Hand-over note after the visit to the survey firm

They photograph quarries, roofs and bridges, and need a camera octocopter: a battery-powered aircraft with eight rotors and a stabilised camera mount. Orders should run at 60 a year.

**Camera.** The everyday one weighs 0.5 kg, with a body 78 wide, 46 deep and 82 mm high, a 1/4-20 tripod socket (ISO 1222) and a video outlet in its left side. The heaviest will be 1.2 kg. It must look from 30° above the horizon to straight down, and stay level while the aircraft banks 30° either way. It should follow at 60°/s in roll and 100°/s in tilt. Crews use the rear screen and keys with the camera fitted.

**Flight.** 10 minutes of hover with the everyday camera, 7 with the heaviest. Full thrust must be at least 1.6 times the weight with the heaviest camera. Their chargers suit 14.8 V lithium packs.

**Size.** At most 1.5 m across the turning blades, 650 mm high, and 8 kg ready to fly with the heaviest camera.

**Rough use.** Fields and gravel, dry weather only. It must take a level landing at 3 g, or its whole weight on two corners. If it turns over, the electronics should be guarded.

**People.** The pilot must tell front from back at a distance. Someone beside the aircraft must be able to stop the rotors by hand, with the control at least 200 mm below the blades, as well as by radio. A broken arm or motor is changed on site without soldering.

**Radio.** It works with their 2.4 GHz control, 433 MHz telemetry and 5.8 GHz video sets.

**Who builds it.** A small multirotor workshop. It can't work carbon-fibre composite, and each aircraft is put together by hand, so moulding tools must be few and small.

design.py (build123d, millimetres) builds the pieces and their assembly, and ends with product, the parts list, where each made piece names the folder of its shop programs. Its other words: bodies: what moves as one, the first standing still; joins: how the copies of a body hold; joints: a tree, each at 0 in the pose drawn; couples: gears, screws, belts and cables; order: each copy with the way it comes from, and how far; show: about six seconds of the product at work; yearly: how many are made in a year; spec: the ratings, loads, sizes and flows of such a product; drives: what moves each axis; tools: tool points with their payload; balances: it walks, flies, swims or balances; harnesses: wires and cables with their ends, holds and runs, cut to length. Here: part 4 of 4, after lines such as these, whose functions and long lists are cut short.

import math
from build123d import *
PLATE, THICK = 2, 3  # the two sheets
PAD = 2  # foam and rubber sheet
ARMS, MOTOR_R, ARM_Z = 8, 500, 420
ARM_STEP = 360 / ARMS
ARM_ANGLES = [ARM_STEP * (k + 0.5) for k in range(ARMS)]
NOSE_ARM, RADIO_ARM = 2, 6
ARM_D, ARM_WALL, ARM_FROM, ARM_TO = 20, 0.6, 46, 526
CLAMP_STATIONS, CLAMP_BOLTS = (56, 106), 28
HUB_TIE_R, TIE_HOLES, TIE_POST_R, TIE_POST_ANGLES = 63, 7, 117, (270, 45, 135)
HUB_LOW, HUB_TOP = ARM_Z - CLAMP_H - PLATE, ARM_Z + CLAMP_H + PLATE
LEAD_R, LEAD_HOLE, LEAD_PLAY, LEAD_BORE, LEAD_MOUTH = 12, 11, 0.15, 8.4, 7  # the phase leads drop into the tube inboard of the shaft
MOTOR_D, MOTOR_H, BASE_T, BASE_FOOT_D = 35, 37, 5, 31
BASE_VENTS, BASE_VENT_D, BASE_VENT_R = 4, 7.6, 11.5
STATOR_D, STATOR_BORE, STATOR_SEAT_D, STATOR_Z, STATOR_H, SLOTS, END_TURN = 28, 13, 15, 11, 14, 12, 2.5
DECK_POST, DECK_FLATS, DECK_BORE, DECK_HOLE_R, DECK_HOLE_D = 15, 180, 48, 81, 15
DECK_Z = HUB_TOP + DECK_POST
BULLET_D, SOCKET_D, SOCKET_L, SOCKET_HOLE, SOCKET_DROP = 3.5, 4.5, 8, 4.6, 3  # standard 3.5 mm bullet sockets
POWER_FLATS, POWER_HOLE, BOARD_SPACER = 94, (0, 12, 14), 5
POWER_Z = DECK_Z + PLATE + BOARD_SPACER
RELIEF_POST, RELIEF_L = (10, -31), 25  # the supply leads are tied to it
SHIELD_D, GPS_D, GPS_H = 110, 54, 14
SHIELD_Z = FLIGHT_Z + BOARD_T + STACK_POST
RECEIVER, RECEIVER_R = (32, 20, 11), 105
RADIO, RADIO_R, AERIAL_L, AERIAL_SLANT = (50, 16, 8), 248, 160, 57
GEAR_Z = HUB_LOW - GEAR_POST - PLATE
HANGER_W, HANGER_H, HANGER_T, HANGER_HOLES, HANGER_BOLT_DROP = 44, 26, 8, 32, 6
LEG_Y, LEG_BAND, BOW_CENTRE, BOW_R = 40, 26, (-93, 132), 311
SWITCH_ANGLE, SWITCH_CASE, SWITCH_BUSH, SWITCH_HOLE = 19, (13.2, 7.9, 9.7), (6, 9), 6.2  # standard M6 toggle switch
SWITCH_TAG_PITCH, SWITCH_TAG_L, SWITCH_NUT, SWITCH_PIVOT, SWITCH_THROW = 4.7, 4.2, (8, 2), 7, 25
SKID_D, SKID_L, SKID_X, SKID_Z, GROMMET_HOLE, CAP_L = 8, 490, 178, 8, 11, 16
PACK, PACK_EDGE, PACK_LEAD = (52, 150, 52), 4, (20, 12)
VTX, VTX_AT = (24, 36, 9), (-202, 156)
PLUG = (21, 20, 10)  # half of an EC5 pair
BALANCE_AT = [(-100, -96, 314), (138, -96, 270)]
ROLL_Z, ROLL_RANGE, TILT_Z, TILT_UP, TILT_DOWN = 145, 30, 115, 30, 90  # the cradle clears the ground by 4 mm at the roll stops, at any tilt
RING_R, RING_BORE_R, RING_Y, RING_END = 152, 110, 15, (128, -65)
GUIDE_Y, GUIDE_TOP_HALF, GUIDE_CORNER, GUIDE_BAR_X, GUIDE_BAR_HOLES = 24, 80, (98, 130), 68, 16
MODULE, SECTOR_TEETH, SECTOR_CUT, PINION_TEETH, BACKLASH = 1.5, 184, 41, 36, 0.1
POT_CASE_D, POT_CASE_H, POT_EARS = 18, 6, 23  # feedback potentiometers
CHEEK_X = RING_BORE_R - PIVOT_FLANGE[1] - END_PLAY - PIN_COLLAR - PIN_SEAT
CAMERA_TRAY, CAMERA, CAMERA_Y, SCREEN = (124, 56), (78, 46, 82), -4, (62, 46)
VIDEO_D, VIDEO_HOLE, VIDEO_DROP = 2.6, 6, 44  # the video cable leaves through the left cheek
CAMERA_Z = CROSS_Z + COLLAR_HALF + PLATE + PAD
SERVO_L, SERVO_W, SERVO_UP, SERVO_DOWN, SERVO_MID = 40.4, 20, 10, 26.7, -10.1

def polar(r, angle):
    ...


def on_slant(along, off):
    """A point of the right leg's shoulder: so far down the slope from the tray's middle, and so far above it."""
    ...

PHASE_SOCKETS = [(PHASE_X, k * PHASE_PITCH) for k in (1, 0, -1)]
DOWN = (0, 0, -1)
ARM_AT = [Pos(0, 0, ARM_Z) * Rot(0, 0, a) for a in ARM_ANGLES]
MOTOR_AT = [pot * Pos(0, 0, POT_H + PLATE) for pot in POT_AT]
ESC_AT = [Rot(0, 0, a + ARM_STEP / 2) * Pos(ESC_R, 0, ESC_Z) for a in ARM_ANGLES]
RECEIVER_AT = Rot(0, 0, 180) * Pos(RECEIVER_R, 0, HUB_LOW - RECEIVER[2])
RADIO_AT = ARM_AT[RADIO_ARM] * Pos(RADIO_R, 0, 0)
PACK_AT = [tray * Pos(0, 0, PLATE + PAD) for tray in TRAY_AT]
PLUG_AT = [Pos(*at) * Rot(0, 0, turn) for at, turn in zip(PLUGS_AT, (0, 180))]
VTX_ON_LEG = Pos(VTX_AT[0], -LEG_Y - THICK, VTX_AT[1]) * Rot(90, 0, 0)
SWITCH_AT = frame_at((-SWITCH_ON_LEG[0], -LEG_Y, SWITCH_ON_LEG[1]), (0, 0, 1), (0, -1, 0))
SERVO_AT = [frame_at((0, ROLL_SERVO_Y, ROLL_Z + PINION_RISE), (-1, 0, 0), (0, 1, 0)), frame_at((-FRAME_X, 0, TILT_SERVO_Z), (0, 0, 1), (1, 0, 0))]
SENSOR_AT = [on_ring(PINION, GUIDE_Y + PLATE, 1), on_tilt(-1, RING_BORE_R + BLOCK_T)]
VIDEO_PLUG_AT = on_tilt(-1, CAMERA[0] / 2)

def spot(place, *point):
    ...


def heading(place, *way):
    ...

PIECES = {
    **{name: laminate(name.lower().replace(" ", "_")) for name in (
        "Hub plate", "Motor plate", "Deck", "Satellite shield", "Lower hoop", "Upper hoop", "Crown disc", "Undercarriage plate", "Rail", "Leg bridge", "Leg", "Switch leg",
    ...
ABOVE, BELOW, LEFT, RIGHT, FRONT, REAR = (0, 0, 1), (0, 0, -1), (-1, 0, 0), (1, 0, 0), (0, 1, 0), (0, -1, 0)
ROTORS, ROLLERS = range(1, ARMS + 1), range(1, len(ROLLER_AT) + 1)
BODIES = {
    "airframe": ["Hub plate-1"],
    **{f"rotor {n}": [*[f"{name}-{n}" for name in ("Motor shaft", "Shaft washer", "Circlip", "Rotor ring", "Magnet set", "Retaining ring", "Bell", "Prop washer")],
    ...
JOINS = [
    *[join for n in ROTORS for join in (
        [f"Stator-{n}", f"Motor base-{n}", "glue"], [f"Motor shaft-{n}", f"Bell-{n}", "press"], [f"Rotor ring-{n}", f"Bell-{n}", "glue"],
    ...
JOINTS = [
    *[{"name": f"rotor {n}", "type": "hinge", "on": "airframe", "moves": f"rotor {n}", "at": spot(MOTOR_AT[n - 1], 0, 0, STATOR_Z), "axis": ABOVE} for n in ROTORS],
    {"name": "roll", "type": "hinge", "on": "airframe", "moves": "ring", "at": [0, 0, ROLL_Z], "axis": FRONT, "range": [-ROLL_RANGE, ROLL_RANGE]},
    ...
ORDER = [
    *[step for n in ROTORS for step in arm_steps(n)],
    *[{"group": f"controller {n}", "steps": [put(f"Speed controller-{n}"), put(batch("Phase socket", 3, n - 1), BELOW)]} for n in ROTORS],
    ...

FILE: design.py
# ======== Wiring
# Rails
#   VBAT  14.8 V from two packs in parallel on EC5 plugs: 54 A in hover, 80 A in a steady climb, 170 A at twice the weight. Unplugging both isolates the craft.
#         Flight packs have no cut-off, which would drop the craft: the flight board sounds its buzzer at 14.0 V and lands at 13.2 V.
#   FEEDn 14.8 V, 6.6 A in hover and 21 A at the peak, from VBAT through F2 to F9 (25 A) of the distribution board, to speed controller n.
#   FUSED 14.8 V, 1.3 A, from VBAT through F1 (3 A) of the distribution board, to the regulator board.
#   +12V  0.25 A for the video transmitter; +6V, 2 A for both servos; +5V, 0.4 A for the flight board and its radios: from the regulator board.
#   +10V  for the gate drivers, made on each speed controller; +3V3, there and on the flight board. The camera has its own cell.
# Drives and inputs
#   Rotor n: speed controller n by "Phases n" (17 A, held to 25 A by its shunt; timed by the idle phase, no encoder), supplied and commanded by "Feed n".
#         Each has a pulse line of its own from flight board J2, by "Command link" and through 10 k, so that a dead controller stops no other.
#   Roll servo: regulator J3 by "Roll lead". Tilt servo: regulator J4 by "Left leg". Their pulses come from the flight board by "Regulator link".
#   Roll and tilt potentiometers: into their servo by "Roll feedback" and "Tilt feedback".
#   Satellite module, receiver, telemetry radio: flight board J3, J4, J5. Pack voltage: flight board J2 by "Command link".
#   Stop: the switch on the rear left leg (regulator J5 by "Left leg") or the receiver's switch output (flight board J4) grounds STOP.
#         That turns off the gate supply of every controller, each through its own diode, with no processor between. The pilot arms by radio, from a distance.
PDB, FLIGHT, REGULATOR = "Distribution board-1", "Flight board-1", "Regulator board-1"
COMMAND_PINS = ["GND", "STOP", *[f"ROTOR{n}" for n in reversed(ROTORS)], "VSENSE", "GND"]
SERVO_LEAD_Z, SHOULDER_TIE = 4 - SERVO_DOWN, on_slant(-38, -LEG_BAND - 2)


def socket(board, ref, **more):
    return {"board": board, "ref": ref, **more}


def lead(on, place, at, out, **more):
    """Wires that a bought unit comes with."""
    return {"on": on, "by": "lead", "at": spot(place, *at), "out": heading(place, *out), **more}


def tie(on, at, along, **more):
    return {"tie": on, "at": list(at), "along": list(along), **more}


def leg_tie(z, off=2):
    """On the inner edge of the rear left leg's bow."""
    rise = z - BOW_CENTRE[1]
    run = math.sqrt((BOW_R - LEG_BAND - off) ** 2 - rise**2)
    return tie("Switch leg-1", (-BOW_CENTRE[0] - run, -LEG_Y - THICK / 2, z), (rise / run, 0, 1))


def bridge_tie(x):
    """Behind the rear leg bridge's lower bar."""
    return tie("Leg bridge-1", (x, HANGER_T - LEG_Y - 2, GEAR_Z - HANGER_H + 3.5), RIGHT)


def pin_to_pin(a, b, size, *cores):
    """Net, colour and amps for pin 1, pin 2 and so on."""
    return [[net, f"{a}.{pin}", f"{b}.{pin}", f"{size} {colour} silicone", amps] for pin, (net, colour, amps) in enumerate(cores, 1)]


def servo_wires(a, b, pulse):
    return pin_to_pin(a, b, "AWG26", (pulse, "orange", 0.01), ("+6V", "red", 1), ("GND", "brown", 1))


def link(name, after, a, b, via, wires, holds=None, **run):
    """A harness with two ends."""
    return {"name": name, "after": after, "ends": {"a": a, "b": b}, "holds": holds or {}, "runs": [{"via": ["a", *via, "b"], **run}], "wires": wires}


def ec5(on, drawn, place):
    return {"on": on, "drawn": drawn, "by": "solder", "at": spot(place, -PLUG[0], 0, 0), "out": heading(place, -1, 0, 0), "row": BELOW, "pitch": PLUG[1] - PLUG[2]}


def phases(n):
    """Down through the motor's foot, along the tube, round the inner clamp, out between the hub plates and up to three bullets.
    These pass the pot's spigot one at a time, so that an arm or a motor comes off with no soldering."""
    arm, motor, esc = ARM_AT[n - 1], MOTOR_AT[n - 1], ESC_AT[n - 1]
    root = (-BASE_VENT_R, 0, STATOR_Z - END_TURN - 0.5)
    pins = {str(k + 1): spot(motor * Pos(*root), *polar(1.7, 120 * k), 0) for k in range(3)}
    holds = {"hub": tie("Hub plate-1", (*polar(HUB_TIE_R, ARM_STEP * n), HUB_LOW + PLATE + 3.2), heading(esc, 1, 0, 0), after=f"@arm {n}")}
    via = [525, spot(arm, MOTOR_R - LEAD_R, 0, 10), spot(arm, MOTOR_R - 28, 0, -2), spot(arm, 80, 0, 0), spot(arm, CLAMP_STATIONS[0], -5, 0), spot(arm, 40, -4, -1),
           spot(arm, 33, 7, -5), spot(arm, 41, 17, -9), "hub", 56, spot(esc, 3, 0, -43)]
    mouths = {str(k): spot(esc, x, y, -SOCKET_DROP) for k, (x, y) in enumerate(PHASE_SOCKETS, 1)}
    bullets = {"on": f"Phase socket-{3 * n - 1}", "by": "bullet", "at": mouths["2"], "pins": mouths, "out": DOWN, "after": "@deck"}
    return link(f"Phases {n}", f"@motor {n}", lead(f"Winding-{n}", motor, root, DOWN, pins=pins), bullets, via,
                pin_to_pin("a", "b", "AWG16", ("U", "red", 17), ("V", "black", 17), ("W", "blue", 17)), holds)


def feed(n):
    wires = [[net, f"a.{pin}", f"b.{pin}", f"{size} silicone", amps]
             for pin, (net, size, amps) in enumerate(((f"FEED{n}>VBAT", "AWG16 red", 17), (f"PULSE{n}>PULSE", "AWG26 white", 0.01),
                                                      (f"ENABLE{n}>ENABLE", "AWG26 grey", 0.01), ("GND", "AWG16 black", 17)), 1)]
    return link(f"Feed {n}", "@distribution", socket(PDB, f"J{n}", out=ABOVE), socket(f"Speed controller-{n}", "J1", out=ABOVE), [41, spot(ESC_AT[n - 1], -34, 0, 18)], wires)


def pack_leads(n, via):
    pack, end = PACK_AT[n - 1], (PACK_LEAD[0], -PACK[1] / 2, PACK_LEAD[1])
    return link(f"Pack leads {n}", f"Pack socket-{n}", lead(f"Pack wrap-{n}", pack, end, REAR, row=heading(pack, 0, 0, -1), pitch=6),
                ec5(f"Supply plug-{n}", f"Pack socket-{n}", PLUG_AT[n - 1]), via, pin_to_pin("a", "b", "AWG10", ("VBAT", "red", 40), ("GND", "black", 40)))


def balance_lead(n, via):
    plug = {"on": f"Balance plug-{n}", "drawn": f"Balance plug-{n}", "by": "JST XH 5", "at": BALANCE_AT[n - 1], "out": ABOVE, "row": RIGHT}
    taps = [("GND", "black"), *[(f"PACK{n}_CELL{k}", "grey") for k in (1, 2, 3)], ("VBAT", "red")]
    return link(f"Balance lead {n}", f"Balance plug-{n}", lead(f"Pack wrap-{n}", PACK_AT[n - 1], (PACK_LEAD[0] - 9, -PACK[1] / 2, PACK_EDGE + 2), REAR), plug, via,
                pin_to_pin("a", "b", "AWG24", *[(*tap, 0.5) for tap in taps]))


def servo_lead(n, end):
    """Low on the case: the supply at the output's end (1), the feedback at the other (-1)."""
    return lead(f"Servo-{n}", SERVO_AT[n - 1], (SERVO_MID + end * SERVO_L / 2, 0, SERVO_LEAD_Z), (end, 0, 0), row=heading(SERVO_AT[n - 1], 0, 1, 0))


def feedback(name, n, after, via, holds=None):
    wires = pin_to_pin("a", "b", "AWG28", *[(f"{name.upper()}_{net}", colour, 0.01) for net, colour in (("HIGH", "red"), ("WIPER", "white"), ("LOW", "black"))])
    return link(f"{name} feedback", after, lead(f"Potentiometer-{n}", SENSOR_AT[n - 1], (0, 6, POT_CASE_H), ABOVE), servo_lead(n, -1), via, wires, holds)


HARNESSES = [
    *[harness(n) for harness in (phases, feed) for n in ROTORS],
    pack_leads(1, [135, (-118, -96, 357), (-70, -100, 348)]),
    pack_leads(2, [105, (152, -108, 327), (125, -121, 328)]),
    balance_lead(1, [65, (-122, -88, 342), (-104, -95, 332)]),
    balance_lead(2, [75, (146, -88, 318), (139, -95, 290)]),

    {"name": "Supply", "after": "Supply plug-1",
     "ends": {"inlet": socket(PDB, "J9", out=ABOVE, after="@deck"), **{f"plug {n}": ec5(f"Pack socket-{n}", f"Supply plug-{n}", PLUG_AT[n - 1] * Rot(0, 0, 180)) for n in (1, 2)}},
     "holds": {"relief": tie("Relief post-1", (0, RELIEF_POST[1], POWER_Z + 21), (0, -1, 0.2), after="@deck"),
               "rim": tie("Tie post-1", (0, -TIE_POST_R - 12, ARM_Z), ABOVE), "fork": {"at": (14, -128, 388), "along": (0.5, 0.2, -1)}},
     "runs": [["inlet", 31, "relief", 140, (0, -55, 484), (0, -108, 477), "rim", 36, "fork"], ["fork", 85, (42, -104, 353), "plug 1"], ["fork", 77, (28, -124, 350), "plug 2"]],
     "wires": [[net, f"inlet.{pad}", f"plug {n}.{pin}", f"AWG10 {colour} silicone", 40]
               for net, pin, colour, pads in (("VBAT", 1, "red", (2, 3)), ("GND", 2, "black", (1, 4))) for n, pad in enumerate(pads, 1)]},
    link("Regulator feed", "@distribution", socket(PDB, "J11", out=DOWN), socket(REGULATOR, "J1"), [100, (-20, 16, 438), (-4, 20, 424), (-14, 4, 418)], pin_to_pin("a", "b", "AWG22", ("FUSED", "red", 1.5), ("GND", "black", 1.5))),
    link("Regulator link", "@deck", socket(FLIGHT, "J1"), socket(REGULATOR, "J2"), [116, (*POWER_HOLE[:2], POWER_Z), (20, 12, 434), (18, -14, 424)],
         pin_to_pin("a", "b", "AWG28", ("+5V", "red", 0.4), ("ROLL", "orange", 0.01), ("TILT", "yellow", 0.01), ("STOP", "grey", 0.01), ("GND", "black", 0.4))),
    link("Command link", "@deck", socket(FLIGHT, "J2"), socket(PDB, "J10"), [47, (24, 4, 475), (33, 10, 472)],
         pin_to_pin("a", "b", "AWG28", *[(net, {"GND": "black", "STOP": "grey", "VSENSE": "red"}.get(net, "white"), 0.01) for net in COMMAND_PINS])),
    link("Satellite lead", "Satellite module-1", socket(FLIGHT, "J3"), lead("Satellite module-1", Pos(0, 0, SHIELD_Z + PLATE), (0, GPS_D / 2, 4), FRONT, row=RIGHT), [50, (0, 45, SHIELD_Z)],
         pin_to_pin("a", "b", "AWG28", ("+5V", "red", 0.06), *[(net, "black", 0.01) for net in ("GPS_TX", "GPS_RX", "SCL", "SDA")], ("GND", "black", 0.06))),
    link("Receiver lead", FLIGHT, socket(FLIGHT, "J4"), lead("Receiver-1", RECEIVER_AT, (-RECEIVER[0] / 2, 0, 5), LEFT),
         [80, (-60, 24, 478), "deck", 80, (-84, 7, HUB_TOP), (-81, 7, HUB_LOW + 4), (-79, 2, 400)],
         pin_to_pin("a", "b", "AWG28", ("+5V", "red", 0.06), ("PPM", "white", 0.01), ("CUT", "grey", 0.01), ("GND", "black", 0.06)),
         {"deck": {"by": "glue", "on": "Deck-1", "at": (*polar(DECK_HOLE_R - DECK_HOLE_D / 2 + 1.3, ARM_ANGLES[3]), DECK_Z + PLATE / 2), "along": ABOVE}}),
    link("Telemetry lead", "Radio tie-1", socket(FLIGHT, "J5"), lead("Telemetry radio-1", RADIO_AT, (-RADIO[0] / 2, 0, -(ARM_D + RADIO[2]) / 2), LEFT),
         [105, (44, -24, 488), (26, -58, 476), "deck", 75, (50, -108, 442), "arm", 90, spot(ARM_AT[RADIO_ARM], 190, 10, -10)],
         pin_to_pin("a", "b", "AWG28", ("+5V", "red", 0.1), ("RADIO_TX", "black", 0.01), ("RADIO_RX", "black", 0.01), ("GND", "black", 0.1)),
         {"deck": {"by": "glue", "on": "Deck-1", "at": (*polar(DECK_FLATS / 2 + 2, ARM_ANGLES[RADIO_ARM]), DECK_Z + PLATE + 1.3), "along": heading(RADIO_AT, 1, 0, 0)},
          "arm": tie(f"Arm-{RADIO_ARM + 1}", spot(ARM_AT[RADIO_ARM], 150, ARM_D / 2 + 1.3, 0), heading(RADIO_AT, 1, 0, 0))}),
    link("Roll lead", "Isolator screw-1", socket(REGULATOR, "J3", keyed="label"), servo_lead(1, 1), [65, (14, -56, 386), (14, -40, 372), "bridge", 90, (-16, -42, 362), (-26, -54, 325)],
         servo_wires("a", "b", "ROLL"), {"bridge": bridge_tie(0)}),
    feedback("Roll", 1, "Potentiometer nut-1", [50, (10, 40, 305), "guide", 130, (64, GUIDE_Y, 310), (64, -GUIDE_Y, 310), (54, -48, 310)],
             {"guide": {"by": "tape", "on": "Front guide-1", "at": (40, GUIDE_Y + PLATE + 1.1, 308), "along": RIGHT}}),
    feedback("Tilt", 2, "Potentiometer screw-3", [36, (-140, 0, 127)]),
    {"name": "Left leg", "after": "Isolator screw-1",
     "ends": {"header": socket(REGULATOR, "J4", keyed="label"), "outlet": socket(REGULATOR, "J5"), "servo": servo_lead(2, 1),
              "transmitter": lead("Video transmitter-1", VTX_ON_LEG, (6, VTX[1] / 2, 5), FRONT),
              "switch": lead("Stop switch-1", SWITCH_AT, (0, 0, -SWITCH_CASE[2] - SWITCH_TAG_L), DOWN, by="solder", row=ABOVE, pitch=SWITCH_TAG_PITCH)},
     "holds": {"join": {"at": (-24, -46, 376), "along": (-1, 1, -0.6)}, "bridge": bridge_tie(-42),
               "shoulder": tie("Switch leg-1", (-SHOULDER_TIE[0], -LEG_Y - THICK / 2, SHOULDER_TIE[1]), (1, 0, 1)), "knee": leg_tie(254), "bow": leg_tie(212), "loop": leg_tie(192),
               "ring": tie("Ring plate-1", (-RING_R - 1, -RING_Y - 1, ROLL_Z + 13), (0.1, 0, 1))},
     "runs": [["header", 35, (-11, -56, 386), "join"], ["outlet", 45, (-17, -52, 388), "join"],
              ["join", 30, "bridge", 60, (-58, -35, 352), (-76, -36, 350), "shoulder", 128, "knee", 46, "bow"], ["knee", 55, (-180, -18, 238), "switch"],
              ["bow", 45, (-190, -49, 192), "transmitter"], ["bow", 21, "loop", 166, (-172, -28, 106), "ring", 60, (-151, -6, 197), "servo"]],
     "wires": [*servo_wires("header", "servo", "TILT"), *pin_to_pin("outlet", "transmitter", "AWG26", ("+12V", "red", 0.25), ("GND", "black", 0.25)),
               ["STOP", "outlet.4", "switch.1", "AWG26 grey silicone", 0.01], ["GND", "outlet.3", "switch.2", "AWG26 black silicone", 0.01]]},
    {"name": "Video", "after": "Video plug-1",
     "ends": {"camera": {"on": "Camera-1", "drawn": "Video plug-1", "by": "mould", "at": spot(VIDEO_PLUG_AT, 0, -16, 24), "out": BELOW},
              "transmitter": lead("Video transmitter-1", VTX_ON_LEG, (9, -VTX[1] / 2, 4), REAR, by="solder")},
     "holds": {"cheek": {"by": "Cable grommet-1", "at": (THICK / 2 - CHEEK_X, 0, TILT_Z - VIDEO_DROP), "along": RIGHT}, "leg": leg_tie(82)},
     "runs": [["camera", 53, (-72, 0, 78), "cheek", 205, (-158, -15, 24), "leg", 57, "transmitter"]],
     "cables": [{"kind": "2x0.08 screened robot cable", "d": VIDEO_D, "from": "camera", "to": "transmitter", "cores": [["VIDEO", "1", "1", "yellow", 0.02], ["GND", "2", "2", "black", 0.02]]}]},
]


def flying(turns, **gimbal):
    return {"move": {**{f"rotor {n}": 360 * turns * (1 if n % 2 else -1) for n in ROTORS}, **gimbal}, "seconds": 1.2, "steady": True}


product = {
    "name": "Camera octocopter with ring gimbal",
    "yearly": 60,
    "pieces": PIECES,
    "bodies": BODIES,
    "joins": JOINS,
    "joints": JOINTS,
    "couples": [
        {"follows": "roll servo", "drive": "roll", "ratio": -SECTOR_TEETH / PINION_TEETH, "between": ["Roll pinion-1", "Roll sector-1"]},
        {"follows": "tilt servo", "drive": "tilt", "between": ["Servo pulley-1", "Tilt pulley-1"], "belt": "Tilt belt-1"},
        *[{"follows": f"roller {n}", "drive": "roll", "between": [f"Roller-{n}", f"Ring plate-{2 - n % 2}"], "friction": True} for n in ROLLERS],
    ],
    "drives": [
        # 0.0126 N m an ampere. Hover at 6.5 kg, with wire and the camera as drawn: 4570 rpm, 8 N, 12.4 A. The controllers limit at 25 A, which is 6500 rpm and 16 N:
        # 2.01 times that weight, and 1.81 times with the heaviest camera
        *[{"joint": f"rotor {n}", "by": [f"Stator-{n}", f"Magnet set-{n}"], "rated": 0.21, "peak": 0.31, "speed": 39000} for n in ROTORS],
        # the servos stall at 1 N m, hold a third of that and run 350 degrees a second; 5.1 to 1 and 3 to 1, less a tenth lost
        {"joint": "roll", "by": ["Servo-1", "Servo output-1"], "rated": 1.5, "peak": 4.5, "speed": 68},
        {"joint": "tilt", "by": ["Servo-2", "Servo output-2"], "rated": 0.9, "peak": 2.7, "speed": 115},
    ],
    "tools": [{"on": "Camera tray-1", "at": [0, 0, CAMERA_Z + CAMERA[2] / 2], "payload_kg": 1.2}],
    "balances": True,
    "harnesses": HARNESSES,
    "order": ORDER,
    "show": [flying(3, roll=25, tilt=0), flying(6, roll=-25, tilt=-30), flying(9, roll=0, tilt=-90), flying(12, roll=0, tilt=25), flying(15, roll=0, tilt=0)],
    "spec": {"grams": 6500, "volts": 14.8, "watts": 800, "run_hours": 0.167,
             "loads": [{"on": "Motor base-1", "newtons": 17, "way": ABOVE, "at": spot(MOTOR_AT[0], 0, 0, BASE_T)},
                       {"on": "Camera tray-1", "newtons": 12, "way": BELOW, "at": [0, 0, CAMERA_Z - PAD]},
                       # a level landing at 3 g, on each foot; the whole weight on two skid tips
                       {"on": "Leg-1", "newtons": 53, "way": ABOVE, "at": [SKID_X, -LEG_Y - THICK / 2, 0]},
                       {"on": "Skid-2", "newtons": 35, "way": ABOVE, "at": [SKID_X, -SKID_L / 2, SKID_Z]}]},
}
